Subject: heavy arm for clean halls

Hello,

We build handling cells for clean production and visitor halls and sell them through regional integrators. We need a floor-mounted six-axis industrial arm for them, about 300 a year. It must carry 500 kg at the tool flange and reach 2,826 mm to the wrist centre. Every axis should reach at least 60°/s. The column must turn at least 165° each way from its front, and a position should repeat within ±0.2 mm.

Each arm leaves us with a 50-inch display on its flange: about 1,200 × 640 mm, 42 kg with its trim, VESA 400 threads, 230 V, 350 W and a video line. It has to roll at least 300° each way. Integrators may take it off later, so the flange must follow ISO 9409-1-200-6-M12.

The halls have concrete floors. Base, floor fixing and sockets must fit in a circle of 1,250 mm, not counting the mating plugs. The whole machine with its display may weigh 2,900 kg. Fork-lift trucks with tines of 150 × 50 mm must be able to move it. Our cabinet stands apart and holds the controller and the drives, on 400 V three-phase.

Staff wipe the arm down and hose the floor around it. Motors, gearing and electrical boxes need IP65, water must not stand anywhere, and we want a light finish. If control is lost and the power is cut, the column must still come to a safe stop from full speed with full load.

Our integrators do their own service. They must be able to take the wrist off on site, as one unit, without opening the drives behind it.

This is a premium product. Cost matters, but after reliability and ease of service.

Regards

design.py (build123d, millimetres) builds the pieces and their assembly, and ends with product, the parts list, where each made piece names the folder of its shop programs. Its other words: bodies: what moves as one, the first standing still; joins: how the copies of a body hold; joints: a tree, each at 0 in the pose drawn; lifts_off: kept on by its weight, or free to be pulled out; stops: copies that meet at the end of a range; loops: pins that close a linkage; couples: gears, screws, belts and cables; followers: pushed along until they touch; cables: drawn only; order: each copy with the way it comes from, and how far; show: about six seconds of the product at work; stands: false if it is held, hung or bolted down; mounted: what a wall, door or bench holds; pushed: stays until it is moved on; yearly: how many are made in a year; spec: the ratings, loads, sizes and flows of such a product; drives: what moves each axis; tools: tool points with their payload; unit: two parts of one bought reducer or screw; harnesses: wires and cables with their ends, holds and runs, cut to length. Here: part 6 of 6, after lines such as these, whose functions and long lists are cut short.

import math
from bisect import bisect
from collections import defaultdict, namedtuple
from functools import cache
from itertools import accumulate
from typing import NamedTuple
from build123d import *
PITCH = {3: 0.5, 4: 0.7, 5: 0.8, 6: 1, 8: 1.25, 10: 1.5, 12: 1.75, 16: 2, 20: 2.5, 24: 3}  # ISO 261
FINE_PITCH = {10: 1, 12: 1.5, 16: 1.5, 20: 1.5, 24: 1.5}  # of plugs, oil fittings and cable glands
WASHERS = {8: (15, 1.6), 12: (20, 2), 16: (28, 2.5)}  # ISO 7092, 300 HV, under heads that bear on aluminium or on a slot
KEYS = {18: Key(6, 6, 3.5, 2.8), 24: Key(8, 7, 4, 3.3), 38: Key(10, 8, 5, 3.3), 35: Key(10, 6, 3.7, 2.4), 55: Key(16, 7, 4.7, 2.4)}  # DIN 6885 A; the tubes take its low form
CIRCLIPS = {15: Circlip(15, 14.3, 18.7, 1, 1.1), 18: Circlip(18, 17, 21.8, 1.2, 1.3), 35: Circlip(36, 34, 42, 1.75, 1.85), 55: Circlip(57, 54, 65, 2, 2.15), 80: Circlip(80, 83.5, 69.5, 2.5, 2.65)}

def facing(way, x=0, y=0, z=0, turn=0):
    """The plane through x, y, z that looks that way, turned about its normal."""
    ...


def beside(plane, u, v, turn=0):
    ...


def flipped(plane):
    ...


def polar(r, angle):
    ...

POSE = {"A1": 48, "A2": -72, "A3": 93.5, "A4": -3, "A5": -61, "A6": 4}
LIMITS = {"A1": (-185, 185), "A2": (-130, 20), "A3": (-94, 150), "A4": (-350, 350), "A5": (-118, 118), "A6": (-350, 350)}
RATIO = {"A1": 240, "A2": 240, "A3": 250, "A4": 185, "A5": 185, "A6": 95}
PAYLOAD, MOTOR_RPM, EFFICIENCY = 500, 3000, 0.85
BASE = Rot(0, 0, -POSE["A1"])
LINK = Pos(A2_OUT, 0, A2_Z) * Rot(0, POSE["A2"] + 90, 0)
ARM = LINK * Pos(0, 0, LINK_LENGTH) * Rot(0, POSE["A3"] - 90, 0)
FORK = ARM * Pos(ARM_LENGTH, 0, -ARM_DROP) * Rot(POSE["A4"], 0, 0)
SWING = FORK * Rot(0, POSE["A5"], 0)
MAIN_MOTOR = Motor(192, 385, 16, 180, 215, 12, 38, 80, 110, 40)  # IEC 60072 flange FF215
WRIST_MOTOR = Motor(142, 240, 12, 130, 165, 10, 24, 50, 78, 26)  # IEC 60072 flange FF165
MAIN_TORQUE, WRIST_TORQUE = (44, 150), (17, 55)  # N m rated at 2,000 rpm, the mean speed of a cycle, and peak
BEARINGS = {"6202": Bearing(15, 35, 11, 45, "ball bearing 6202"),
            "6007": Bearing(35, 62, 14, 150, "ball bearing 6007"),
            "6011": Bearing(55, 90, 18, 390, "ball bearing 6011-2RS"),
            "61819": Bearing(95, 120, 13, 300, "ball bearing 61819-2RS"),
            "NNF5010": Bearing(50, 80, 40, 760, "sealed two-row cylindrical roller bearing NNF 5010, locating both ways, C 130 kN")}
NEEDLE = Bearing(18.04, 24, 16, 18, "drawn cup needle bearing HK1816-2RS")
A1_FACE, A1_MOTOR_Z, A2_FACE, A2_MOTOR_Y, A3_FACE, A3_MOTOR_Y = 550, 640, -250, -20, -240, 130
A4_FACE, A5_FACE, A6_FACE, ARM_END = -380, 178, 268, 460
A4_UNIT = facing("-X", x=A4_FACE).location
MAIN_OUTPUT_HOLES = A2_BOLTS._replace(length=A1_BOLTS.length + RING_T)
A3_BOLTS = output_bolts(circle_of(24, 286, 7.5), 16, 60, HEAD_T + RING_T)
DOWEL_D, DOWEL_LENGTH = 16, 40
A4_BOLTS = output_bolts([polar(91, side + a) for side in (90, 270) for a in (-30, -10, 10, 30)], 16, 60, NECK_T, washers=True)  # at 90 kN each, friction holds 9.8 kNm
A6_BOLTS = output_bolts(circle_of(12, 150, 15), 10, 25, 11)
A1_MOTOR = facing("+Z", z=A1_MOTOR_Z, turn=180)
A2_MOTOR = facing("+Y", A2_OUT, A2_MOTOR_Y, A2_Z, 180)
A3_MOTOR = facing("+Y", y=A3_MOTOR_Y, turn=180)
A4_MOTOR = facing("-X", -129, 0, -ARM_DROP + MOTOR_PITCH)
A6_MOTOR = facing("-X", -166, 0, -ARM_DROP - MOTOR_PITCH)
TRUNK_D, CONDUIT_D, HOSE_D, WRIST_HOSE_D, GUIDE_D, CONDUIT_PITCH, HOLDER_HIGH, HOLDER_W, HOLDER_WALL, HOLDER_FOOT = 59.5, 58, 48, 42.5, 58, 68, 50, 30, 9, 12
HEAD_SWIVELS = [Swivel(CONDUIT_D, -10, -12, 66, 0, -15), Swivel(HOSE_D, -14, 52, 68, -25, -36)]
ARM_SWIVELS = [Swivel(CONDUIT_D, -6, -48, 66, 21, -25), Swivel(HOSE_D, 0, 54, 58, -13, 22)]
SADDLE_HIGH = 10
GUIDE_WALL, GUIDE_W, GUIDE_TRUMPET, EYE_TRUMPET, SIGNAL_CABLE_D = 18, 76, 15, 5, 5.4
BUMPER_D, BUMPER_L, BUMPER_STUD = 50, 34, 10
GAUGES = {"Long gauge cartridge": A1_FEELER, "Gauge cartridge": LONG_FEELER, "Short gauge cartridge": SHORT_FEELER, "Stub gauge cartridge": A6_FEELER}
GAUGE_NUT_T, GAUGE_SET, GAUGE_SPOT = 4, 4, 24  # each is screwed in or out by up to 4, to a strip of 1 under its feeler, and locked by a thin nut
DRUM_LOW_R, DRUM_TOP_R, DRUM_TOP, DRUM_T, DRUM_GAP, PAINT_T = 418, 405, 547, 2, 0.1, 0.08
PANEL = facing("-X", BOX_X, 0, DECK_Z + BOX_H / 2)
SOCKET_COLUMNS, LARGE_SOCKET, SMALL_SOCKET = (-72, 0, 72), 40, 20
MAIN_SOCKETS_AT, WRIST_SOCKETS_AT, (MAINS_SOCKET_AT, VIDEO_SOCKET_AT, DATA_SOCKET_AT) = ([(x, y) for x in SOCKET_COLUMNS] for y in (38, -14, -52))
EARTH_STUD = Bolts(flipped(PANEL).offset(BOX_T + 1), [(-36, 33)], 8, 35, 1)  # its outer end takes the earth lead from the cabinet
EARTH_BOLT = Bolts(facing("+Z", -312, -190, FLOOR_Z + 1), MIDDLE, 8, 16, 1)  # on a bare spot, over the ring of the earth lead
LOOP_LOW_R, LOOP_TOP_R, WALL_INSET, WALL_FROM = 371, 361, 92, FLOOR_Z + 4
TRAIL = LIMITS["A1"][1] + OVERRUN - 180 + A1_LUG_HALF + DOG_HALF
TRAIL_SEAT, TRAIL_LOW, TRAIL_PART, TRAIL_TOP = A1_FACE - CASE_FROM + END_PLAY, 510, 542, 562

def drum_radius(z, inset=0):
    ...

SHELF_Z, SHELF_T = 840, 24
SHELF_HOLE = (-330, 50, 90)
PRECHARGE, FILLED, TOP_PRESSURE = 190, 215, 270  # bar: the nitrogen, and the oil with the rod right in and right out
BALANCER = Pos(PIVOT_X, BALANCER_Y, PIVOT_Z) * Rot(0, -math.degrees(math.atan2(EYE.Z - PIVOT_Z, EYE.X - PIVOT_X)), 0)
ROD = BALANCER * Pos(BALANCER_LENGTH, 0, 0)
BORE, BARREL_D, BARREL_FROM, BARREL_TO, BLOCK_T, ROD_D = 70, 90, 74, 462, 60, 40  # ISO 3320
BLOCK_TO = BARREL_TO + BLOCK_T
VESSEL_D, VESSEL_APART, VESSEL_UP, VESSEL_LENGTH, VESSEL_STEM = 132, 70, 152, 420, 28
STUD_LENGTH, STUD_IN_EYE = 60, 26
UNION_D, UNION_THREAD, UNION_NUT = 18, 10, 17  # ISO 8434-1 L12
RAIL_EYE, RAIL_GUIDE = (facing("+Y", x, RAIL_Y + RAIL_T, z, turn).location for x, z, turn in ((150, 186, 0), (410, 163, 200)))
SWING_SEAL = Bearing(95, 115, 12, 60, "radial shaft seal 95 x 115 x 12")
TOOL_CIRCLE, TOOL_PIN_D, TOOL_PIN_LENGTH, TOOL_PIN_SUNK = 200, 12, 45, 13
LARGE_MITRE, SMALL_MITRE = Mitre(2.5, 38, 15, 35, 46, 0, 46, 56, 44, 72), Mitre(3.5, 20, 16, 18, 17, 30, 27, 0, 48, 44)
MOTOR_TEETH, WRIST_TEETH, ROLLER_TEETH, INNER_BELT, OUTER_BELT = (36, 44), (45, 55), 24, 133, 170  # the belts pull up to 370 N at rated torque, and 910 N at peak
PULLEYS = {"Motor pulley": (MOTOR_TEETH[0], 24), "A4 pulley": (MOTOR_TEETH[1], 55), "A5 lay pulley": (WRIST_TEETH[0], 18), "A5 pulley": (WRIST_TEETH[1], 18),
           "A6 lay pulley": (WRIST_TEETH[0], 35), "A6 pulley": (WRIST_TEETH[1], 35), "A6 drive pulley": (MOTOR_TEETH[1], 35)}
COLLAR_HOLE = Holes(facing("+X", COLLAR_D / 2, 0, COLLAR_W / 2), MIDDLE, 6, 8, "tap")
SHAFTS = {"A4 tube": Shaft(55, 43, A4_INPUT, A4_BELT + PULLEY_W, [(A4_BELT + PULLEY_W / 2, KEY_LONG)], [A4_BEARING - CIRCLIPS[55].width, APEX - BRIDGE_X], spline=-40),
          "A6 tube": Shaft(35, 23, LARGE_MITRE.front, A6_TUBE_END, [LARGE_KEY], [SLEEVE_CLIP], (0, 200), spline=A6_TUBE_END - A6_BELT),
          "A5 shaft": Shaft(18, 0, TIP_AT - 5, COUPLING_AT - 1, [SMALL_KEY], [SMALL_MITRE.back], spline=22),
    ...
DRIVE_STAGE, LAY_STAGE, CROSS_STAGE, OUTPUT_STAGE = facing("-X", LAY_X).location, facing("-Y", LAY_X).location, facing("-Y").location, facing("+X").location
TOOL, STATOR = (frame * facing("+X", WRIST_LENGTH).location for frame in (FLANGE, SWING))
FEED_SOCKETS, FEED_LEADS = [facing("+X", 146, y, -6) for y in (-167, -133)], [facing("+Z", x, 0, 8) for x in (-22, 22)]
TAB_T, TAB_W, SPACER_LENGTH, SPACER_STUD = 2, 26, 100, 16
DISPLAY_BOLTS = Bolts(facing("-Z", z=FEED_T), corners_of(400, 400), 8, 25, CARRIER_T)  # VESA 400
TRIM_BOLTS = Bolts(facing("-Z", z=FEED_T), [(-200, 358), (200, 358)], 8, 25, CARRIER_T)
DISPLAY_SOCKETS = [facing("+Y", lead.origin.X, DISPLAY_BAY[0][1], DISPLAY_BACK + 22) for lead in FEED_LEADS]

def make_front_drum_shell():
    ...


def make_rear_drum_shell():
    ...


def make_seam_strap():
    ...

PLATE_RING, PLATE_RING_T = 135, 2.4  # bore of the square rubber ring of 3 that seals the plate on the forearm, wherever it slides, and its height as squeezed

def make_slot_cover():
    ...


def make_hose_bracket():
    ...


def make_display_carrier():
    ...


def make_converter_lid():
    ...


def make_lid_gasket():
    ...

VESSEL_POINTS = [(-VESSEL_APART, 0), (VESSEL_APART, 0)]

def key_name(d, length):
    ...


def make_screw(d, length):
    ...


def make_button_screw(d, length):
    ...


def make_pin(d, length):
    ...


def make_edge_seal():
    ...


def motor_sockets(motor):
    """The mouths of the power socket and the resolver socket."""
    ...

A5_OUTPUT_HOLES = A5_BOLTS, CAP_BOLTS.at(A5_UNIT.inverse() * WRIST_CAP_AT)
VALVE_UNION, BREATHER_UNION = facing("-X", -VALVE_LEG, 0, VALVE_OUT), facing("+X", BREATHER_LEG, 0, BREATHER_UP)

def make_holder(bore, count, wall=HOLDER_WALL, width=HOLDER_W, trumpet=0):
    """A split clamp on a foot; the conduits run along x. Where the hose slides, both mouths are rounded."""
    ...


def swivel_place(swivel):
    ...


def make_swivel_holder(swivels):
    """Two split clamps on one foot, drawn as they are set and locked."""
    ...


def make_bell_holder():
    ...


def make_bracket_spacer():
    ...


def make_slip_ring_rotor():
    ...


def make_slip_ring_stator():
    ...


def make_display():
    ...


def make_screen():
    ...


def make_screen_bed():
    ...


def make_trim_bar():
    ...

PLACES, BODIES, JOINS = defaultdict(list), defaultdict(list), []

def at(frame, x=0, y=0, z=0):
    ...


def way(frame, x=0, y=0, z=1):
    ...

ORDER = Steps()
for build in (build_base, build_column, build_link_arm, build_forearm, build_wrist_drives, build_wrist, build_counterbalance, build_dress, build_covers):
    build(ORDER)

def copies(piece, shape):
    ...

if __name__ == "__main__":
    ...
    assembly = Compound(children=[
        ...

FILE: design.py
        *copies("Hose eye", make_holder(GUIDE_D, 1, trumpet=EYE_TRUMPET)),  # Hose eye
        *copies("Hose guide", make_holder(GUIDE_D, 1, GUIDE_WALL, GUIDE_W, GUIDE_TRUMPET)),  # Hose guide
        *copies("Slip ring rotor", make_slip_ring_rotor()),  # Slip ring rotor
        *copies("Slip ring stator", make_slip_ring_stator()),  # Slip ring stator
        *copies("Bracket spacer", make_bracket_spacer()),  # Bracket spacer
        *copies("Hose bracket", make_hose_bracket()),  # Hose bracket
        *copies("Bell holder", make_bell_holder()),  # Bell holder
        *copies("Head holder", make_swivel_holder(HEAD_SWIVELS)),  # Head holder
        *copies("Arm holder", make_swivel_holder(ARM_SWIVELS)),  # Arm holder
        *copies("Screw M12x55", make_screw(12, 55)),  # Screw M12x55
        *copies("Tool pin", make_pin(TOOL_PIN_D, TOOL_PIN_LENGTH)),  # Tool pin
        *copies("Display carrier", make_display_carrier()),  # Display carrier
        *copies("Hose holder", make_holder(HOSE_D, 1)),  # Hose holder
        *copies("Display", make_display()),  # Display
        *copies("Screen bed", make_screen_bed()),  # Screen bed
        *copies("Screen", make_screen()),  # Screen
        *copies("Trim bar", make_trim_bar()),  # Trim bar
        *copies("Lid gasket", make_lid_gasket()),  # Lid gasket
        *copies("Converter lid", make_converter_lid()),  # Converter lid
        *copies("Screw M4x12", make_screw(4, 12)),  # Screw M4x12
        *copies("Slot cover", make_slot_cover()),  # Slot cover
        *copies("Front drum shell", make_front_drum_shell()),  # Front drum shell
        *copies("Button screw M6x12", make_button_screw(6, 12)),  # Button screw M6x12
        *copies("Rear drum shell", make_rear_drum_shell()),  # Rear drum shell
        *copies("Seam strap", make_seam_strap()),  # Seam strap
        *copies("Button screw M4x6", make_button_screw(4, 6)),  # Button screw M4x6
        *copies("Edge seal", make_edge_seal()),  # Edge seal
    ])

# ---------------------------------------------------------------- the product

WHITE, BLACK, GREY = "white paint", "black paint", "#6b6e71 paint"
SHAFT_STEELS = {"Lay shaft": "hardened shaft steel", "A5 shaft": "steel C45", "Cross shaft": "steel C45"}  # needles run on these
# The foundry treats the A356 castings to T6, which their programs leave out
MADE = [("Floor plate", "mild steel S235", GREY), ("Base", "ductile iron", WHITE), ("Front drum shell", "steel DC01", WHITE), ("Rear drum shell", "steel DC01", WHITE),
        ("Connector housing", "aluminium A356", WHITE), ("Column", "ductile iron", WHITE), ("Slot cover", "mild steel S235", "#a9acb0 paint"), ("Converter case", "aluminium A356", WHITE),
        ("Converter lid", "aluminium 5052-H32", WHITE), ("Converter board", "FR4", "green plastic"), ("Link arm", "ductile iron", WHITE), ("Shoulder ring", "steel C45", "zinc steel"),
        ("Elbow ring", "steel C45", "zinc steel"), ("Forearm", "aluminium A356", WHITE), ("Cowl", "cast iron", WHITE), ("Wrist housing", "aluminium A356", WHITE),
        ("Fork", "aluminium A356", WHITE), ("Wrist cover", "aluminium A356", WHITE), ("Cover gasket", "rubber NBR", "white rubber"), ("Wrist cap", "aluminium 6061-T6", WHITE),
        ("Swing housing", "ductile iron", WHITE), ("Tool flange", "alloy steel 42CrMo4", "blackened steel"), ("Gear cartridge", "steel C45", "blackened steel"),
        *((name, SHAFT_STEELS.get(name, "alloy steel 42CrMo4"), "steel") for name in SHAFTS), *((name, "aluminium 7075-T6", "aluminium") for name in PULLEYS if name != "A6 drive pulley"),
        ("Cylinder barrel", "structural steel S355", WHITE), ("Cylinder foot", "cast steel", WHITE), ("Cylinder head", "cast steel", WHITE),
        ("Piston", "steel C45", "steel"), ("Piston rod", "hardened shaft steel", "chrome"), ("Rod gland", "ductile iron", "blackened steel"), ("Rod eye", "structural steel S355", "blackened steel"),
        ("Eye pin", "alloy steel 42CrMo4", "blackened steel"), ("Pivot pin", "alloy steel 42CrMo4", "blackened steel"), ("Pivot spacer", "structural steel S355", "blackened steel"),
        ("Distance ring", "structural steel S355", "blackened steel"), ("Foot cap", "mild steel S235", WHITE), ("Accumulator guard", "mild steel S235", WHITE),
        ("Hose post", "mild steel S235", "zinc steel"), ("Hose rail", "stainless steel 304", "stainless steel"), ("Display carrier", "aluminium 6061-T6", BLACK),
        ("Lid gasket", "rubber NBR", "black rubber"), ("Bearing retainer", "mild steel S235", "zinc steel"), ("Pivot washer", "mild steel S235", "zinc steel"),
        ("Eye spacer", "structural steel S355", "blackened steel"), ("Loop wall", "steel DC01", GREY), ("Trailing ring", "ductile iron", "blackened steel"),
        ("A6 drive pulley", "steel C45", "blackened steel"), ("Pulley housing", "aluminium 6061-T6", "aluminium"), ("Hand hole cover", "aluminium 5052-H32", WHITE),
        ("Hand hole gasket", "rubber NBR", "white rubber"), ("Nose plate", "aluminium 5052-H32", WHITE), ("Motor plate", "structural steel S355", "blackened steel"),
        ("Buffer seat", "structural steel S355", WHITE), ("Bearing cap", "aluminium 6061-T6", WHITE), ("Relief pipe", "stainless steel 304", "stainless steel"),
        ("Gear spacer", "structural steel S355", "blackened steel"), ("Hose bracket", "mild steel S235", "zinc steel"), ("Seam strap", "mild steel S235", "zinc steel"),
        ("Diamond pin", "alloy steel 42CrMo4", "steel")]


def inside_threads(*patterns):
    return [{"male": False, "d": holes.d, "pitch": PITCH[holes.d], "from": at(p), "to": at(p, z=-holes.depth)} for bolts in patterns for holes in bolts.tapped() for p in holes.places]


def stud(d, length, pitch=0):
    return [{"male": True, "d": d, "pitch": pitch or PITCH[d], "from": [0, 0, 0], "to": [0, 0, -length]}]


def fine_stud(d, length):
    return stud(d, length, FINE_PITCH[d])


def union_thread(face, male=True):
    return [{"male": male, "d": UNION_D, "pitch": 1.5, "from": at(face.location), "to": at(face.location, z=-UNION_THREAD - 2 * male)}]


def bought(title, grams, finish="steel", material="steel", threads=(), **more):
    return {"bought": title, "grams": grams, "finish": finish, "material": material, **({"threads": threads} if threads else {}), **more}


MAIN_SERVO = "servomotor 400 V, rated 44 Nm, 18 A and 9.2 kW at 2000 rpm, to 3000 rpm, with 110 Nm holding brake, resolver and splined shaft"
ELBOW_SERVO = MAIN_SERVO.replace("110 Nm", "60 Nm")  # the larger brake could make the elbow's joint slip
WRIST_SERVO = "servomotor 400 V, rated 17 Nm, 8 A and 3.6 kW at 2000 rpm, to 3000 rpm, with 22 Nm holding brake and resolver"
MAIN_GEAR = "sealed cycloidal reducer 240:1, 11.7 kNm, with output bearings and splined input pinion"
ELBOW_GEAR = "sealed cycloidal reducer 250:1, 8.8 kNm, with output bearings and splined input pinion"
SMALL_GEARS = {"A4": ("sealed hollow cycloidal reducer 185:1, 3.4 kNm, output bearings for 7 kNm of tilt, splined input 55", (10200, 29000, 1900), [A4_BOLTS]),
               "A5": ("sealed cycloidal reducer 185:1, 3.4 kNm, splined input 18", (21000, 16500, 3000), A5_OUTPUT_HOLES),
               "A6": ("sealed cycloidal reducer 95:1, 1.9 kNm, splined input 35", (11500, 11000, 2400), [A6_BOLTS])}
GEAR_TORQUE = {"A1": (11700, 29000), "A2": (11700, 29000), "A3": (8800, 22000), "A4": (3400, 8000), "A5": (3400, 8000), "A6": (1900, 4500)}
SLIP_RING = "flat slip ring for a flange ISO 9409-1-200-6-M12, with a solid hub: 3 ways 250 V 10 A and 8 screened signal ways"
MONITOR = "flat display 50 inch, 230 V 350 W"
# Screws and the stud are of grade 10.9, and go in with threadlocker, which also seals the set screws that serve as plugs.
# Plugs, glands and oil fittings come with a captive sealing ring, which is drawn as part of them
BOUGHT = {
    **{f"{size} {part}": bought(title, grams * share // 100, finish) for size, title, grams in (("Main", MAIN_SERVO, 50000), ("Elbow", ELBOW_SERVO, 48000), ("Wrist", WRIST_SERVO, 17000))
       for part, share, finish in (("motor", 26, BLACK), ("stator", 40, "copper"), ("rotor", 23, "steel"), ("brake", 10, "zinc steel"), ("resolver", 1, "brass"))},
    "Main reducer case": bought(MAIN_GEAR, 68000, "blackened steel"), "Main reducer output": bought(MAIN_GEAR, 105000, threads=inside_threads(MAIN_OUTPUT_HOLES)), "Main pinion": bought(MAIN_GEAR, 1700),
    "Elbow reducer ring": bought(ELBOW_GEAR, 40000, WHITE, threads=inside_threads(A3_BOLTS)), "Elbow reducer carrier": bought(ELBOW_GEAR, 46000), "Elbow pinion": bought(ELBOW_GEAR, 2600),
    **{f"{axis} reducer {part}": bought(title, mass, finish, threads=threads) for axis, (title, grams, bolts) in SMALL_GEARS.items()
       for mass, (part, finish, threads) in zip(grams, (("case", WHITE, ()), ("output", "blackened steel", inside_threads(*bolts)), ("input", "steel", ())))},
    **{f"Bearing {name} {ring}": bought(b.title, b.grams * share // 10) for name, b in BEARINGS.items() for ring, share in (("inner", 3), ("outer", 7))},
    "Needle bearing": bought(NEEDLE.title, NEEDLE.grams), "Thrust washer": bought("thrust washer 18 x 40 x 2", 17, "bronze", "phosphor bronze"),
    "Thrust ring": bought("thrust washer 18 x 30 x 2.7", 11, "bronze", "phosphor bronze"), "Tension roller": bought("flanged tension pulley 24-8M-30 on ball bearings, eccentric hub with hexagon", 520),
    "Roller spacer": bought("spacer sleeve 8.4 x 20 x 37", 75, "zinc steel"), "Shim pack": bought("shim rings DIN 988 15 x 21, 0.1 to 0.5 thick, 1 in all", 1.3),
    "Set collar": bought("set collar DIN 705 A 18", 58, threads=[{"male": False, "d": 6, "pitch": PITCH[6], "from": at(COLLAR_HOLE.places[0]), "to": at(COLLAR_HOLE.places[0], z=-COLLAR_HOLE.depth)}]),
    **{f"{size} mitre gear": bought(f"case-hardened mitre gear with crowned teeth, module {gear.module}, {gear.teeth} teeth, keyed bore {gear.bore} P7", grams)
       for size, gear, grams in (("Large", LARGE_MITRE, 690), ("Small", SMALL_MITRE, 295))},
    **{name: bought(f"high-torque toothed belt HTD {length}-8M-30, 1,500 N of working pull", grams, "black rubber", "rubber") for name, length, grams in (("Wrist belt", 880, 150), ("Motor belt", 640, 110))},
    "Coupling": bought("rigid coupling, keyed bore 24 P7 and splined bore 18", 450),
    **{key_name(s.d, n): bought(f"parallel key DIN 6885 A {key_name(s.d, n)[4:]}", round(0.007 * KEYS[s.d].w * KEYS[s.d].h * n)) for s in SHAFTS.values() for _, n in s.keys},
    **{f"Circlip {d}": bought(f"circlip DIN {471 + (clip.groove > d)} {clip.size} x {clip.t}", round(0.006 * abs(clip.back ** 2 - clip.groove ** 2) * clip.t, 1), "blackened steel", "spring steel", flexible=True) for d, clip in CIRCLIPS.items()},
    **{f"Washer M{d}": bought(f"washer ISO 7092 {d}, 300 HV", d * d // 40, "zinc steel") for d in WASHERS},
    "Swing seal": bought(SWING_SEAL.title, SWING_SEAL.grams, "black rubber", "rubber FKM"), "Reducer O-ring": {"bought": "ORING 239x3", "material": "rubber FKM"},
    "Cap O-ring": {"bought": "ORING 30x3", "material": "rubber FKM"}, "Plate ring": bought(f"rubber ring of square section, bore {PLATE_RING}, 3 x 3", 5, "black rubber", "rubber NBR"), "Edge seal": bought("clamping edge seal for 2 mm sheet, 600 long", 45, "black rubber", "rubber", flexible=True),
    "Shaft seal": bought("radial shaft seal 35 x 62 x 7", 25, "black rubber", "rubber FKM"), "Cartridge O-ring": {"bought": "ORING 95x3", "material": "rubber FKM"},
    "Piston seal": bought("piston seal ISO 7425-1, 70 x 59 x 4.2, 400 bar", 6, "black rubber", "rubber NBR"), "Rod seal": bought("rod U-ring ISO 5597, 40 x 50 x 8, fabric backed, 400 bar", 6, "black rubber", "rubber NBR"),
    "Piston band": bought("split guide band 70 x 67 x 9.5", 9, "brown plastic", "PTFE", flexible=True), "Rod band": bought("split guide band 40 x 43 x 9.5", 6, "brown plastic", "PTFE", flexible=True),
    "Gaiter": bought("rod gaiter with wiper, 40 x 92", 60, "black rubber", "rubber NBR"),
    "Gland O-ring": {"bought": "ORING 69x3", "material": "rubber NBR"}, "Rod O-ring": {"bought": "ORING 39x3", "material": "rubber NBR"},
    "Accumulator": bought(f"hydraulic bladder accumulator 3.5 l, 330 bar, nitrogen at {PRECHARGE} bar, oil filled to {FILLED} bar", 10000, WHITE, threads=fine_stud(20, 20)),
    "Pressure gauge": bought("pressure gauge 0 to 400 bar, 56 dial", 180, "stainless steel", threads=fine_stud(10, 10)),
    "Filling valve": bought("angled filling valve with rupture disc, 330 bar, and a union for 12 mm pipe", 320, "brass", "brass", fine_stud(10, 10) + union_thread(VALVE_UNION)),
    "Breather": bought("sintered bronze breather on an elbow, M8, with a union for 12 mm pipe", 70, "brass", "brass", stud(8, 8) + union_thread(BREATHER_UNION)),
    "Union nut": bought("union nut with cutting ring, ISO 8434-1 L12", 26, "zinc steel", threads=union_thread(Plane.XY, False)),
    "Bleed plug": bought("sealed screw plug M10 x 1, 400 bar", 9, threads=fine_stud(10, 10)), "Oil plug": bought("sealed magnetic screw plug M16 x 1.5, 400 bar", 22, "zinc steel", threads=fine_stud(16, 12)),
    "Filler plug": bought("flanged screw plug M24 x 1.5", 80, "zinc steel", threads=fine_stud(24, 14)), "Grease nipple": bought("grease nipple M8", 8, "zinc steel", threads=stud(8, 10)),
    **{name: bought(f"adjustable zeroing gauge cartridge with cap, sprung feeler {length}", 20 + length // 12, "blackened steel", threads=[{**stud(8, 10)[0], "from": [0, 0, GAUGE_NUT_T + GAUGE_SET]}])
       for name, length in GAUGES.items()},
    "Thin nut M8": bought("thin nut ISO 4035 M8", 3, "zinc steel", threads=[{"male": False, "d": 8, "pitch": PITCH[8], "from": [0, 0, 0], "to": [0, 0, GAUGE_NUT_T]}]),
    "Gauge block": bought("zeroing gauge cartridge in a square block, sprung feeler", 240, "black plastic", "aluminium"),
    "Round buffer": bought("polyurethane stop buffer 50 x 34 on an M10 stud", 120, "black rubber", threads=stud(BUMPER_STUD, 10)), "Stop buffer": bought("polyurethane block buffer 42 x 64 x 93", 290, "black rubber", "TPU"),
    "Wrist buffer": bought("polyurethane stop buffer 50 x 40 on an M10 stud", 135, "black rubber", threads=stud(BUMPER_STUD, 10)),
    "Block buffer": bought("polyurethane block buffer 55 x 80 x 90, 92 Shore A, on a steel sole: 1.8 kJ over 36", 650, "black rubber"),
    "Conduit holder": bought("twin split conduit clamp", 150, "black plastic", "PA6"), "Hose holder": bought("split hose clamp", 90, "black plastic", "PA6"),
    "Hose guide": bought("long split sliding guide for a hose", 420, "black plastic", "PA6"), "Hose eye": bought("split sliding guide for a hose", 90, "black plastic", "PA6"),
    **{f"{place} holder": bought("two split conduit clamps on lockable swivels, on one foot", 170, "black plastic", "PA6") for place in ("Head", "Arm")},
    "Bell holder": bought("split hose clamp with a bell mouth", 170, "black plastic", "PA6"),
    "Slip ring rotor": bought(SLIP_RING, 2800, "aluminium", "aluminium"), "Slip ring stator": bought(SLIP_RING, 2200, BLACK, "aluminium"),
    "Bracket spacer": bought("hexagon spacer M10 x 100", 240, "zinc steel",
                             threads=stud(10, SPACER_STUD) + [{"male": False, "d": 10, "pitch": PITCH[10], "from": [0, 0, SPACER_LENGTH], "to": [0, 0, SPACER_LENGTH - 20]}]),
    "Vent cap": bought("vent filter M8", 30, "dark grey plastic", "PA6", stud(8, 10)),
    "Conduit clamp": bought("split conduit clamp", 100, "black plastic", "PA6"), "Tie saddle": bought("screw-on cable tie mount", 5, "black plastic", "PA6"),
    "Motor socket": bought("M40 bulkhead power connector, 630 V 70 A, with leading earth contact and a back that seals round its cable, IP67", 260, "nickel", "brass", stud(LARGE_SOCKET, 16, 1.5)),
    "Round socket": bought("M23 bulkhead connector with a back that seals round its cable, IP67; power inserts 630 V 28 A, with leading earth contact", 70, "nickel", "brass", stud(SMALL_SOCKET, 16, 1.5)),
    **{name: bought(f"earthing lock nut M{d} x 1.5", grams, "nickel", "brass", [{"male": False, "d": d, "pitch": 1.5, "from": [0, 0, 0], "to": [0, 0, 5]}])
       for name, d, grams in (("Lock nut", SMALL_SOCKET, 8), ("Large lock nut", LARGE_SOCKET, 24))},
    "Nut M8": {"bought": "ISO4032 M8"},
    "Cable gland": bought("screened cable gland M12 x 1.5", 12, "nickel", "brass", fine_stud(12, 8)),
    "Display": bought(MONITOR, 32000, "black plastic", "ABS", inside_threads(DISPLAY_BOLTS)), "Screen": bought(MONITOR, 6000, "#2062ae plastic", "glass"),
    "Screen bed": bought(MONITOR, 40, "black rubber", "rubber"), "Trim bar": bought("display's lower trim bar", 3500, "dark grey paint", "aluminium", inside_threads(TRIM_BOLTS)),
    "Foot pin": {"bought": f"ISO2338 {DOWEL_D}x{DOWEL_LENGTH}"}, "Tool pin": {"bought": f"ISO2338 {TOOL_PIN_D}x{TOOL_PIN_LENGTH}"},
    "Washer M24": {"bought": "ISO7089 M24"}, "Stud M20x60": {"bought": f"ROD M20x{STUD_LENGTH}"},
    **{name: {"bought": f"{standard} {name.split()[-1]}", "finish": "blackened steel" if name == "Screw M12x130" else "zinc steel"} for head, standard in (("Screw M", "ISO4762"), ("Button screw M", "ISO7380"), ("Bolt M", "ISO4017"), ("Set screw M", "ISO4026"))
       for name in PLACES if name.startswith(head)}}


def hinge(name, on, moves, frame):
    travel = {"range": [limit - POSE[name] for limit in LIMITS[name]]} if name in LIMITS else {}
    return {"name": name, "type": "hinge", "on": on, "moves": moves, "at": at(frame), "axis": way(frame), **travel}


def shaft_hinge(name, on, frame):
    return hinge(name, on, name, frame)


def drive(axis, size, number, *belts, **more):
    ratio = RATIO[axis] * math.prod(driven / driving for driving, driven in belts)
    rated, peak = (min(round(motor * ratio * EFFICIENCY, -2), gear) for motor, gear in zip(WRIST_TORQUE if size == "Wrist" else MAIN_TORQUE, GEAR_TORQUE[axis]))
    return {"joint": axis, "by": [f"{size} stator-{number}", f"{size} rotor-{number}"], "rated": rated, "peak": peak, "speed": round(6 * MOTOR_RPM / ratio), "brake": True, **more}


ALONG_X, ALONG_Y = facing("+X").location, facing("+Y").location

# Rails, all from the controller's cabinet, which also holds the drives, a fuse for each rail and the stop circuit:
#   400 V three-phase, a drive for each axis: 18 A without end and 70 A peak for A1 to A3, 8 A and 27 A for A4 to A6;
#   a socket and a 6-core screened cable for each motor. Its earth core has the socket's leading contact, and earths the link that carries the motor.
#   Earth: a 16 mm2 lead from the cabinet to the stud in the connector housing, and another from there to the base.
#   24 V for the brakes, 2 A each for A1 and A2 and 1 A for the others, from the drives' brake outputs: two cores of the same cables.
#   24 V, 0.5 A for the resolver converter, and its RS-422 line: data socket, an 8-core screened cable to J7.
#   Resolver (2.8 V, 8 kHz, 20 mA) and winding sensor of each motor: J1 to J6 of the converter, an 8-core screened cable each.
#   230 V, 1.6 A and the video signal for the display: two sockets, a cable from each to the slip ring on the flange, and its own two leads from there.
TRUNK, CONDUIT, HOSE, WRIST_HOSE = "conduit 45", "conduit 44", "conduit 36", "conduit 32"
WEAR_RING_D, WEAR_RING_W = 76, 26
WEAR_RINGS = [("column", Pos(), (82, -356, 646), (1, 0, 0)), ("forearm", ARM, (333, -325, 120), (-0.1, 1, 0.1)), ("forearm", ARM, (585, 282, 129), (1, 0, -0.25)),
              ("forearm", ARM, (728, 286, 99), (1, 0, -0.15)), ("forearm", ARM, (870, 293, 87), (1, 0.05, 0))]  # body, frame, middle, and the way of the hose
HIGH_BOW = [(12, -420, -37), (50, -480, 66), (122, -535, 155), (226, -550, 222), (336, -510, 259), (420, -416, 255), (456, -301, 215)]
LOW_BOW = [(98, -461, -82), (140, -550, -32), (212, -610, 18), (294, -598, 68), (343, -517, 100), (348, -414, 113), (337, -308, 124)]
# A4 and A5 draw hose through the guides from a loop behind the elbow. A coil spring round the hose, between the eye and a collar, pushes it back
# Near both ends of A5 the display can meet the forearm or the wrist housing; while it is on, the controller must end A5 at 95 degrees either way.
HOSE_RESERVE = [(240, 540, 55), (110, 755, -120), (-105, 805, -325), (-335, 625, -365), (-355, 395, -180), (-165, 295, 40), (15, 280, 140)]
SPRING_WAY = [(110, 276, 170), (5, 276, 143), (-88, 283, 96), (-240, 322, -40), (-338, 410, -198), (-344, 554, -343), (-238, 715, -410), (-68, 812, -355), (55, 812, -252)]
SPRING_WIRE, SPRING_D, SPRING_TURNS = 3, 50, 50
HOSE_SAG = [(582, 285, 105), (728, 290, 95), (873, 290, 100), (960, 290, 108)]
RESOLVER_CORES = (("EXC_P", "white"), ("EXC_N", "brown"), ("SIN{}_P", "green"), ("SIN{}_N", "yellow"), ("COS{}_P", "grey"), ("COS{}_N", "pink"), ("TEMP{}", "blue"), ("GND", "red"))
DATA_NETS = ("+24V", "GND", "TX_P", "TX_N", "RX_P", "RX_N", "+24V", "GND")
TAILS = [(240, 240), (400, 380), (840, 570), (440, 415), (595, 570), (675, 635)]  # to the power plug and the resolver plug of each motor
SOCKET_TAILS = (350, 285, 235, 350, 290, 240)
SERVOS = [(f"{size} motor-{k + 1}", motor, place) for size, motor in (("Main", MAIN_MOTOR), ("Elbow", MAIN_MOTOR), ("Wrist", WRIST_MOTOR)) for k, place in enumerate(PLACES[f"{size} motor"])]


def plug(on, by, mouth, **more):
    return {"on": on, "by": by, "at": at(mouth), "out": way(mouth), **more}


def panel_end(socket, by, point, **more):
    return plug("Connector housing-1", by, BASE * flipped(beside(PANEL, *point)).offset(16).location, drawn=socket, fitted_in_place=True, **more)


def clamp(piece, number, side=0):
    place = PLACES[piece][number - 1]
    return {"by": f"{piece}-{number}", "at": at(place, 0, side * CONDUIT_PITCH / 2, HOLDER_HIGH), "along": way(place, 1, 0, 0)}


def twin_clamps(side, prefix=""):
    holds = {"table": clamp("Conduit holder", 1, side), "link foot": clamp("Conduit holder", 2, -side)}
    for name, piece, swivels in (("link head", "Head holder", HEAD_SWIVELS), ("arm", "Arm holder", ARM_SWIVELS)):
        ring = PLACES[piece][0] * swivel_place(swivels[side > 0])
        holds[name] = {"by": f"{piece}-1", "at": at(ring), "along": way(ring)}
    return {prefix + name: hold for name, hold in holds.items()}


def on_arm(*points):
    return [at(ARM, *p) for p in points]


def tie(number, d):
    place = PLACES["Tie saddle"][number - 1]
    return {"tie": f"Tie saddle-{number}", "at": at(place, z=SADDLE_HIGH + d / 2), "along": way(place, 1, 0, 0)}


def wear_ring(on, frame, middle, along):
    """A rubber ring that is clamped on the hose. It is drawn where it lies at rest"""
    ring, r = frame * Plane(middle, z_dir=along).location, (WEAR_RING_D - WEAR_RING_W) / 2
    return {"d": WEAR_RING_W, "finish": "black rubber", "through": [[on, at(ring, *polar(r, a)), way(ring, *polar(1, a + 90), 0)] for a in range(0, 361, 60)]}


def return_spring():
    """1,700 long when free and 1,300 as fitted, between a loose ring at the eye and a ring clamped on the hose: 50 N, and 165 N with 900 drawn. It is drawn where it lies at rest"""
    path, quarters = Edge.make_spline([Vector(p) for p in SPRING_WAY]), 4 * SPRING_TURNS
    frames, rise = path.locations([k / quarters for k in range(quarters + 1)], frame_method=FrameMethod.CORRECTED), path.length / SPRING_TURNS / math.pi / SPRING_D
    coil = [["forearm", at(ARM * frame, *polar(SPRING_D / 2, 90 * k)), way(ARM * frame, *polar(1, 90 * k + 90), rise)] for k, frame in enumerate(frames)]
    return [{"d": SPRING_WIRE, "finish": "blackened steel", "through": coil},
            *(wear_ring("forearm", ARM, path @ end + (path % end) * (end - 0.5) * WEAR_RING_W, path % end) for end in (0, 1))]


def round_a1(*stations):
    """Points in the middle of the loop's channel."""
    return [at(Pos(*polar(drum_radius(z, (WALL_INSET - DRUM_T) / 2), angle), z)) for angle, z in stations]


def axis_wiring():
    ends = {"data": panel_end("Round socket-1", "M23 8", DATA_SOCKET_AT)}
    holds = {"deck": clamp("Conduit clamp", 1), "under table": clamp("Conduit clamp", 2), **twin_clamps(-1),
             "fan": tie(1, 18), "shelf": tie(2, 20), "shoulder": tie(3, 20), "arm side": tie(4, CONDUIT_D), "cowl": tie(5, CONDUIT_D),
             "base fork": {"at": at(BASE, *polar(LOOP_LOW_R, 150), 195), "along": way(BASE, *polar(1, 60), 0)}, "column fork": {"at": [-410, -110, 680], "along": [-0.15, -1, 0]},
             "riser": {"at": [*SHELF_HOLE[:2], SHELF_Z], "along": [0, 0, 1]}}
    runs = [["data", 250, "base fork"],
            {"via": ["base fork", 275, "deck", 2060, *round_a1((35, 188), (0, 188), (-39, 192), (-57, 240), (-65, 353), (-57, 467), (-39, 516), (-15, 516), (10, 516), (45, 516), (80, 516)),
                     "under table", 616, *round_a1((135, 525), (158, 590), (178, 660)), "column fork"], "cover": TRUNK},
            {"via": ["column fork", 595, [-420, -260, 675], [-300, -405, 655], "table", 940, [140, -435, 675], [325, -440, 840], "link foot", 1026, at(LINK, -68, -400, 650), "link head",
                     990, *on_arm(*HIGH_BOW), "arm", 580, *on_arm((420, -20, 125), (370, 125, 70)), "arm side", 225, "cowl"], "cover": CONDUIT},
            {"via": ["column fork", 580, [-420, 60, 700], [-400, 200, 660], [-330, 300, 625], "fan"], "cover": "braid"},
            {"via": ["column fork", 275, [-375, 0, 725], "riser"], "cover": "braid"},
            {"via": ["riser", 390, [-290, 130, 935], "shelf", 154, "shoulder"], "cover": "braid"}]
    cables = [{"kind": "8x0.14 screened robot cable", "d": SIGNAL_CABLE_D, "from": "data", "to": "J7",
               "cores": [[net, str(pin), str(pin), colour, 0.25] for pin, (net, (_, colour)) in enumerate(zip(DATA_NETS, RESOLVER_CORES), 1)]}]
    for k, place in enumerate(PLACES["Cable gland"], 1):
        ends[f"J{k}"] = {"board": "Converter board-1", "ref": f"J{k}", "fitted_in_place": True, "keyed": "each lead reaches only the socket behind its gland"}
        holds[f"gland {k}"] = {"by": f"Cable gland-{k}", "at": at(place, z=4), "along": way(place)}
        runs.append(["fan", 198 + 4 * abs(k - 4), f"gland {k}", 58, f"J{k}"])
    for k, ((name, motor, place), start, lengths) in enumerate(zip(SERVOS, ("riser", "shoulder", "cowl", "cowl", "cowl", "cowl"), TAILS), 1):
        housing, size, d, amps = ("M40 6", 6, 15.5, 18) if motor is MAIN_MOTOR else ("M23 6", 1.5, 10, 8)
        ends[f"X{k}"] = panel_end(f"{'Motor' if motor is MAIN_MOTOR else 'Round'} socket-{k}", housing, (MAIN_SOCKETS_AT + WRIST_SOCKETS_AT)[k - 1], keyed="coded insert")
        runs.append([f"X{k}", SOCKET_TAILS[k - 1], "base fork"])
        for end, by, mouth, length in zip((f"M{k}", f"R{k}"), (housing, "M23 8"), motor_sockets(motor), lengths):
            ends[end] = plug(name, by, place * mouth.location, keyed="coded insert")
            runs.append([start, length, end])
        power = (("U{}", "black", amps), ("V{}", "brown", amps), ("PE", "green-yellow", 0), ("BRAKE{}+", "white 1.5 mm2", 1 + (k < 3)), ("BRAKE{}-", "blue 1.5 mm2", 1 + (k < 3)), ("W{}", "grey", amps))
        cables += [{"kind": f"6x{size} screened robot cable", "d": d, "from": f"X{k}", "to": f"M{k}",
                    "cores": [[net.format(k), str(pin), str(pin), *core] for pin, (net, *core) in enumerate(power, 1)]},
                   {"kind": "8x0.14 screened robot cable", "d": SIGNAL_CABLE_D, "from": f"J{k}", "to": f"R{k}",
                    "cores": [[net.format(k), str(pin), str(pin), colour, 0.05] for pin, (net, colour) in enumerate(RESOLVER_CORES, 1)]}]
    return ends, holds, runs, cables


def display_cables(start, end):
    return [{"kind": "3x1.5 robot cable", "d": 7.1, "from": f"mains {start}", "to": f"mains {end}",
             "cores": [["L", "1", "1", "brown", 1.6], ["N", "2", "2", "blue", 1.6], ["PE", "3", "3", "green-yellow", 0]]},
            {"kind": "8x0.14 screened robot cable", "d": SIGNAL_CABLE_D, "from": f"video {start}", "to": f"video {end}",
             "cores": [[f"VIDEO{pin}", str(pin), str(pin), colour, 0.02] for pin, (_, colour) in enumerate(RESOLVER_CORES, 1)]}]


def with_display(ends, holds, runs, cables):
    """The display's cables share the conduit round A1, and go on in a hose of their own as far as the slip ring."""
    ends |= {"mains in": panel_end("Round socket-2", "M23 6", MAINS_SOCKET_AT), "video in": panel_end("Round socket-3", "M23 8", VIDEO_SOCKET_AT, keyed="coded insert"),
             **{f"{line} out": plug("Slip ring stator-1", by, STATOR * mouth.location) for line, by, mouth in zip(("mains", "video"), ("M17 3", "M12 8"), FEED_SOCKETS)}}
    holds |= {**twin_clamps(1, "hose at "), "hose at post": clamp("Hose holder", 1), "hose at nose": clamp("Bell holder", 1)}
    guides = [at(ARM * place, x, 0, HOLDER_HIGH) for place, x in ((RAIL_EYE, 0), (RAIL_GUIDE, HOLDER_W), (RAIL_GUIDE, HOLDER_W / 2 - GUIDE_W))]
    runs += [["mains in", 360, "base fork"], ["video in", 300, "base fork"],
             {"via": ["column fork", 490, [-375, -230, 675], [-250, -345, 655], "hose at table", 950, [190, -365, 670], [400, -380, 830], "hose at link foot",
                      1043, at(LINK, 20, -400, 650), "hose at link head", 860, *on_arm(*LOW_BOW), "hose at arm", 535, *on_arm((365, -60, 185), (370, 100, 150)), "hose at post"], "cover": HOSE},
             {"via": ["hose at post", 3100, *on_arm(*HOSE_RESERVE), *guides, *on_arm(*HOSE_SAG), "hose at nose"], "cover": WRIST_HOSE},
             ["hose at nose", 310, at(SWING, 275, 290, -90), "mains out"], ["hose at nose", 280, at(SWING, 270, 285, -60), "video out"]]
    return {"name": "Cable set", "after": "Trim bar-1", "ends": ends, "holds": holds, "runs": runs, "cables": cables + display_cables("in", "out")}


def display_leads():
    for cable, by, lead, mouth, length in zip(display_cables("lead", "plug"), ("C13", "M12 8"), FEED_LEADS, DISPLAY_SOCKETS, (280, 285)):
        start, end = cable["from"], cable["to"]
        yield {"name": f"Display {start}", "after": "Trim bar-1", "runs": [[start, length, end]], "cables": [cable],
               "ends": {start: plug("Slip ring rotor-1", "lead", TOOL * lead.location), end: plug("Display-1", by, TOOL * mouth.location)}}


def earth_lead():
    ends = {name: {"on": screw, "by": "ring M8", "at": at(BASE * bolt.places[0], z=-bolt.grip), "out": way(BASE, *out), "row": way(BASE * bolt.places[0])}
            for name, screw, bolt, out in (("stud", "Screw M8x35-1", EARTH_STUD, (0, 0, -1)), ("base", "Screw M8x16-1", EARTH_BOLT, (*polar(1, 120), 0)))}
    return {"name": "Earth lead", "after": "Screw M8x20-3", "ends": ends, "runs": [["stud", 305, "base"]], "wires": [["PE", "stud.1", "base.1", "16 mm2 green-yellow"]]}


HARNESSES = [with_display(*axis_wiring()), *display_leads(), earth_lead()]
product = {
    "name": "Six-axis industrial robot, 500 kg, cleanroom finish",
    "yearly": 300,
    "pieces": {**{name: {"folder": name.lower().replace(" ", "_"), "material": material, "finish": finish} for name, material, finish in MADE}, **BOUGHT},
    "bodies": BODIES,
    "joins": JOINS,
    "joints": [hinge("A1", "base", "column", Pos(0, 0, A1_FACE)), hinge("A2", "column", "link arm", LINK * ALONG_Y), hinge("A3", "link arm", "forearm", ARM * ALONG_Y),
               hinge("A4", "forearm", "fork", FORK * Pos(A4_FACE, 0, 0) * ALONG_X), hinge("A5", "fork", "swing", FORK * ALONG_Y), hinge("A6", "swing", "flange", SWING * Pos(A6_FACE, 0, 0) * ALONG_X),
               shaft_hinge("A1 rotor", "column", A1_MOTOR.location), shaft_hinge("A2 rotor", "column", A2_MOTOR.location), shaft_hinge("A3 rotor", "forearm", ARM * A3_MOTOR.location),
               shaft_hinge("A4 tube", "forearm", FORK * A4_UNIT), shaft_hinge("A4 rotor", "forearm", ARM * A4_MOTOR.location),
               shaft_hinge("A5 input", "fork", FORK * CROSS_STAGE), shaft_hinge("A5 lay", "fork", FORK * LAY_STAGE), shaft_hinge("A5 rotor", "fork", FORK * DRIVE_STAGE),
               shaft_hinge("A6 input", "swing", SWING * OUTPUT_STAGE), shaft_hinge("A6 cross", "swing", FORK * CROSS_STAGE), shaft_hinge("A6 lay", "fork", FORK * LAY_STAGE),
               shaft_hinge("A6 tube", "fork", FORK * DRIVE_STAGE), shaft_hinge("A6 rotor", "forearm", ARM * A6_MOTOR.location),
               {**hinge("trailing stop", "base", "trailing ring", Pos(0, 0, TRAIL_SEAT)), "range": [-TRAIL, TRAIL], "lifts_off": True},  # it lies on the reducer's case, under the table
               hinge("cylinder swing", "column", "cylinder", BALANCER * ALONG_Y),
               {"name": "cylinder stroke", "type": "slide", "on": "cylinder", "moves": "rod", "at": at(BALANCER, BLOCK_TO), "axis": way(BALANCER, 1, 0, 0)}],
    "stops": [{"joint": "trailing stop", "at": end, "between": [buffer, "Base-1"]} for end, buffer in ((TRAIL, "Block buffer-1"), (-TRAIL, "Block buffer-2"))],
    "followers": [{"joint": "trailing stop", "between": ["Trailing ring-1", "Block buffer-3", "Block buffer-4"], "pushed": True}],
    "loops": [{"between": ["rod", "link arm"], "at": at(ROD), "axis": [0, 1, 0]}],
    # The shafts of A5 and A6 pass through A4, and that of A6 through A5, so their motors turn with those axes too. Each couple counts its own axis alone,
    # and the A5 rotor is hinged on the fork, though its bearings are in its motor on the forearm
    "couples": [*({"follows": follower, "drive": axis, "ratio": RATIO[axis], "between": between, "unit": True} for follower, axis, between in (
                    ("A1 rotor", "A1", ["Main pinion-1", "Main reducer output-1"]), ("A2 rotor", "A2", ["Main pinion-2", "Main reducer output-2"]),
                    ("A3 rotor", "A3", ["Elbow pinion-1", "Elbow reducer carrier-1"]), ("A4 tube", "A4", ["A4 reducer input-1", "A4 reducer output-1"]),
                    ("A5 input", "A5", ["A5 reducer input-1", "A5 reducer case-1"]), ("A6 input", "A6", ["A6 reducer input-1", "A6 reducer output-1"]))),
                {"follows": "A4 rotor", "drive": "A4 tube", "between": ["Motor pulley-1", "A4 pulley-1"], "belt": "Motor belt-1"},
                {"follows": "A5 lay", "drive": "A5 input", "between": ["A5 lay pulley-1", "A5 pulley-1"], "belt": "Wrist belt-2"},
                {"follows": "A5 rotor", "drive": "A5 lay", "ratio": -1, "between": ["Small mitre gear-1", "Small mitre gear-2"]},
                {"follows": "A6 cross", "drive": "A6 input", "ratio": -1, "between": ["Large mitre gear-4", "Large mitre gear-3"]},
                {"follows": "A6 lay", "drive": "A6 cross", "between": ["A6 lay pulley-1", "A6 pulley-1"], "belt": "Wrist belt-1"},
                {"follows": "A6 tube", "drive": "A6 lay", "ratio": -1, "between": ["Large mitre gear-1", "Large mitre gear-2"]},
                {"follows": "A6 rotor", "drive": "A6 tube", "between": ["Motor pulley-2", "A6 drive pulley-1"], "belt": "Motor belt-2"}],
    "drives": [drive("A1", "Main", 1), drive("A2", "Main", 2), drive("A3", "Elbow", 1), drive("A4", "Wrist", 1, MOTOR_TEETH),
               drive("A5", "Wrist", 2, WRIST_TEETH, **{"with": "A4"}), drive("A6", "Wrist", 3, MOTOR_TEETH, WRIST_TEETH, **{"with": "A5"})],  # the A6 motor turns with A4 as well
    "tools": [{"on": "Tool flange-1", "at": at(TOOL), "payload_kg": PAYLOAD}],
    "harnesses": HARNESSES,
    "cables": [*return_spring(), *(wear_ring(*ring) for ring in WEAR_RINGS)],
    "order": ORDER,
    "show": [{"move": {"A1": -55, "A2": -12, "A3": -14, "A5": 62}, "seconds": 1.5},
             {"move": {"A1": -80, "A2": 25, "A3": -30, "A4": 30, "A5": 40, "A6": 56}, "seconds": 1.5},
             {"move": {"A1": -25, "A2": -20, "A3": -60, "A4": -25, "A5": 120, "A6": -30}, "seconds": 1.8},
             {"move": dict.fromkeys(POSE, 0), "seconds": 1.8}],
    "stands": False,
    "mounted": ["Floor plate-1"],
    "spec": {"grams": 2354000 + 155000 + 50000,
             "volts": 400, "mates": [["Tool flange-1", f"PCD {TOOL_CIRCLE}"], ["Display carrier-1", "VESA 400"]], "loads": [{"in": "Cylinder barrel-1", "bar": TOP_PRESSURE}],
             "flows": [{"of": "oil", "bar": TOP_PRESSURE, "in": at(BALANCER, BARREL_TO - 10, 0, (BORE + ROD_D) / 4), "out": at(BALANCER, BARREL_TO - 20, y, VESSEL_UP), "bore": 6} for y, _ in VESSEL_POINTS]}}
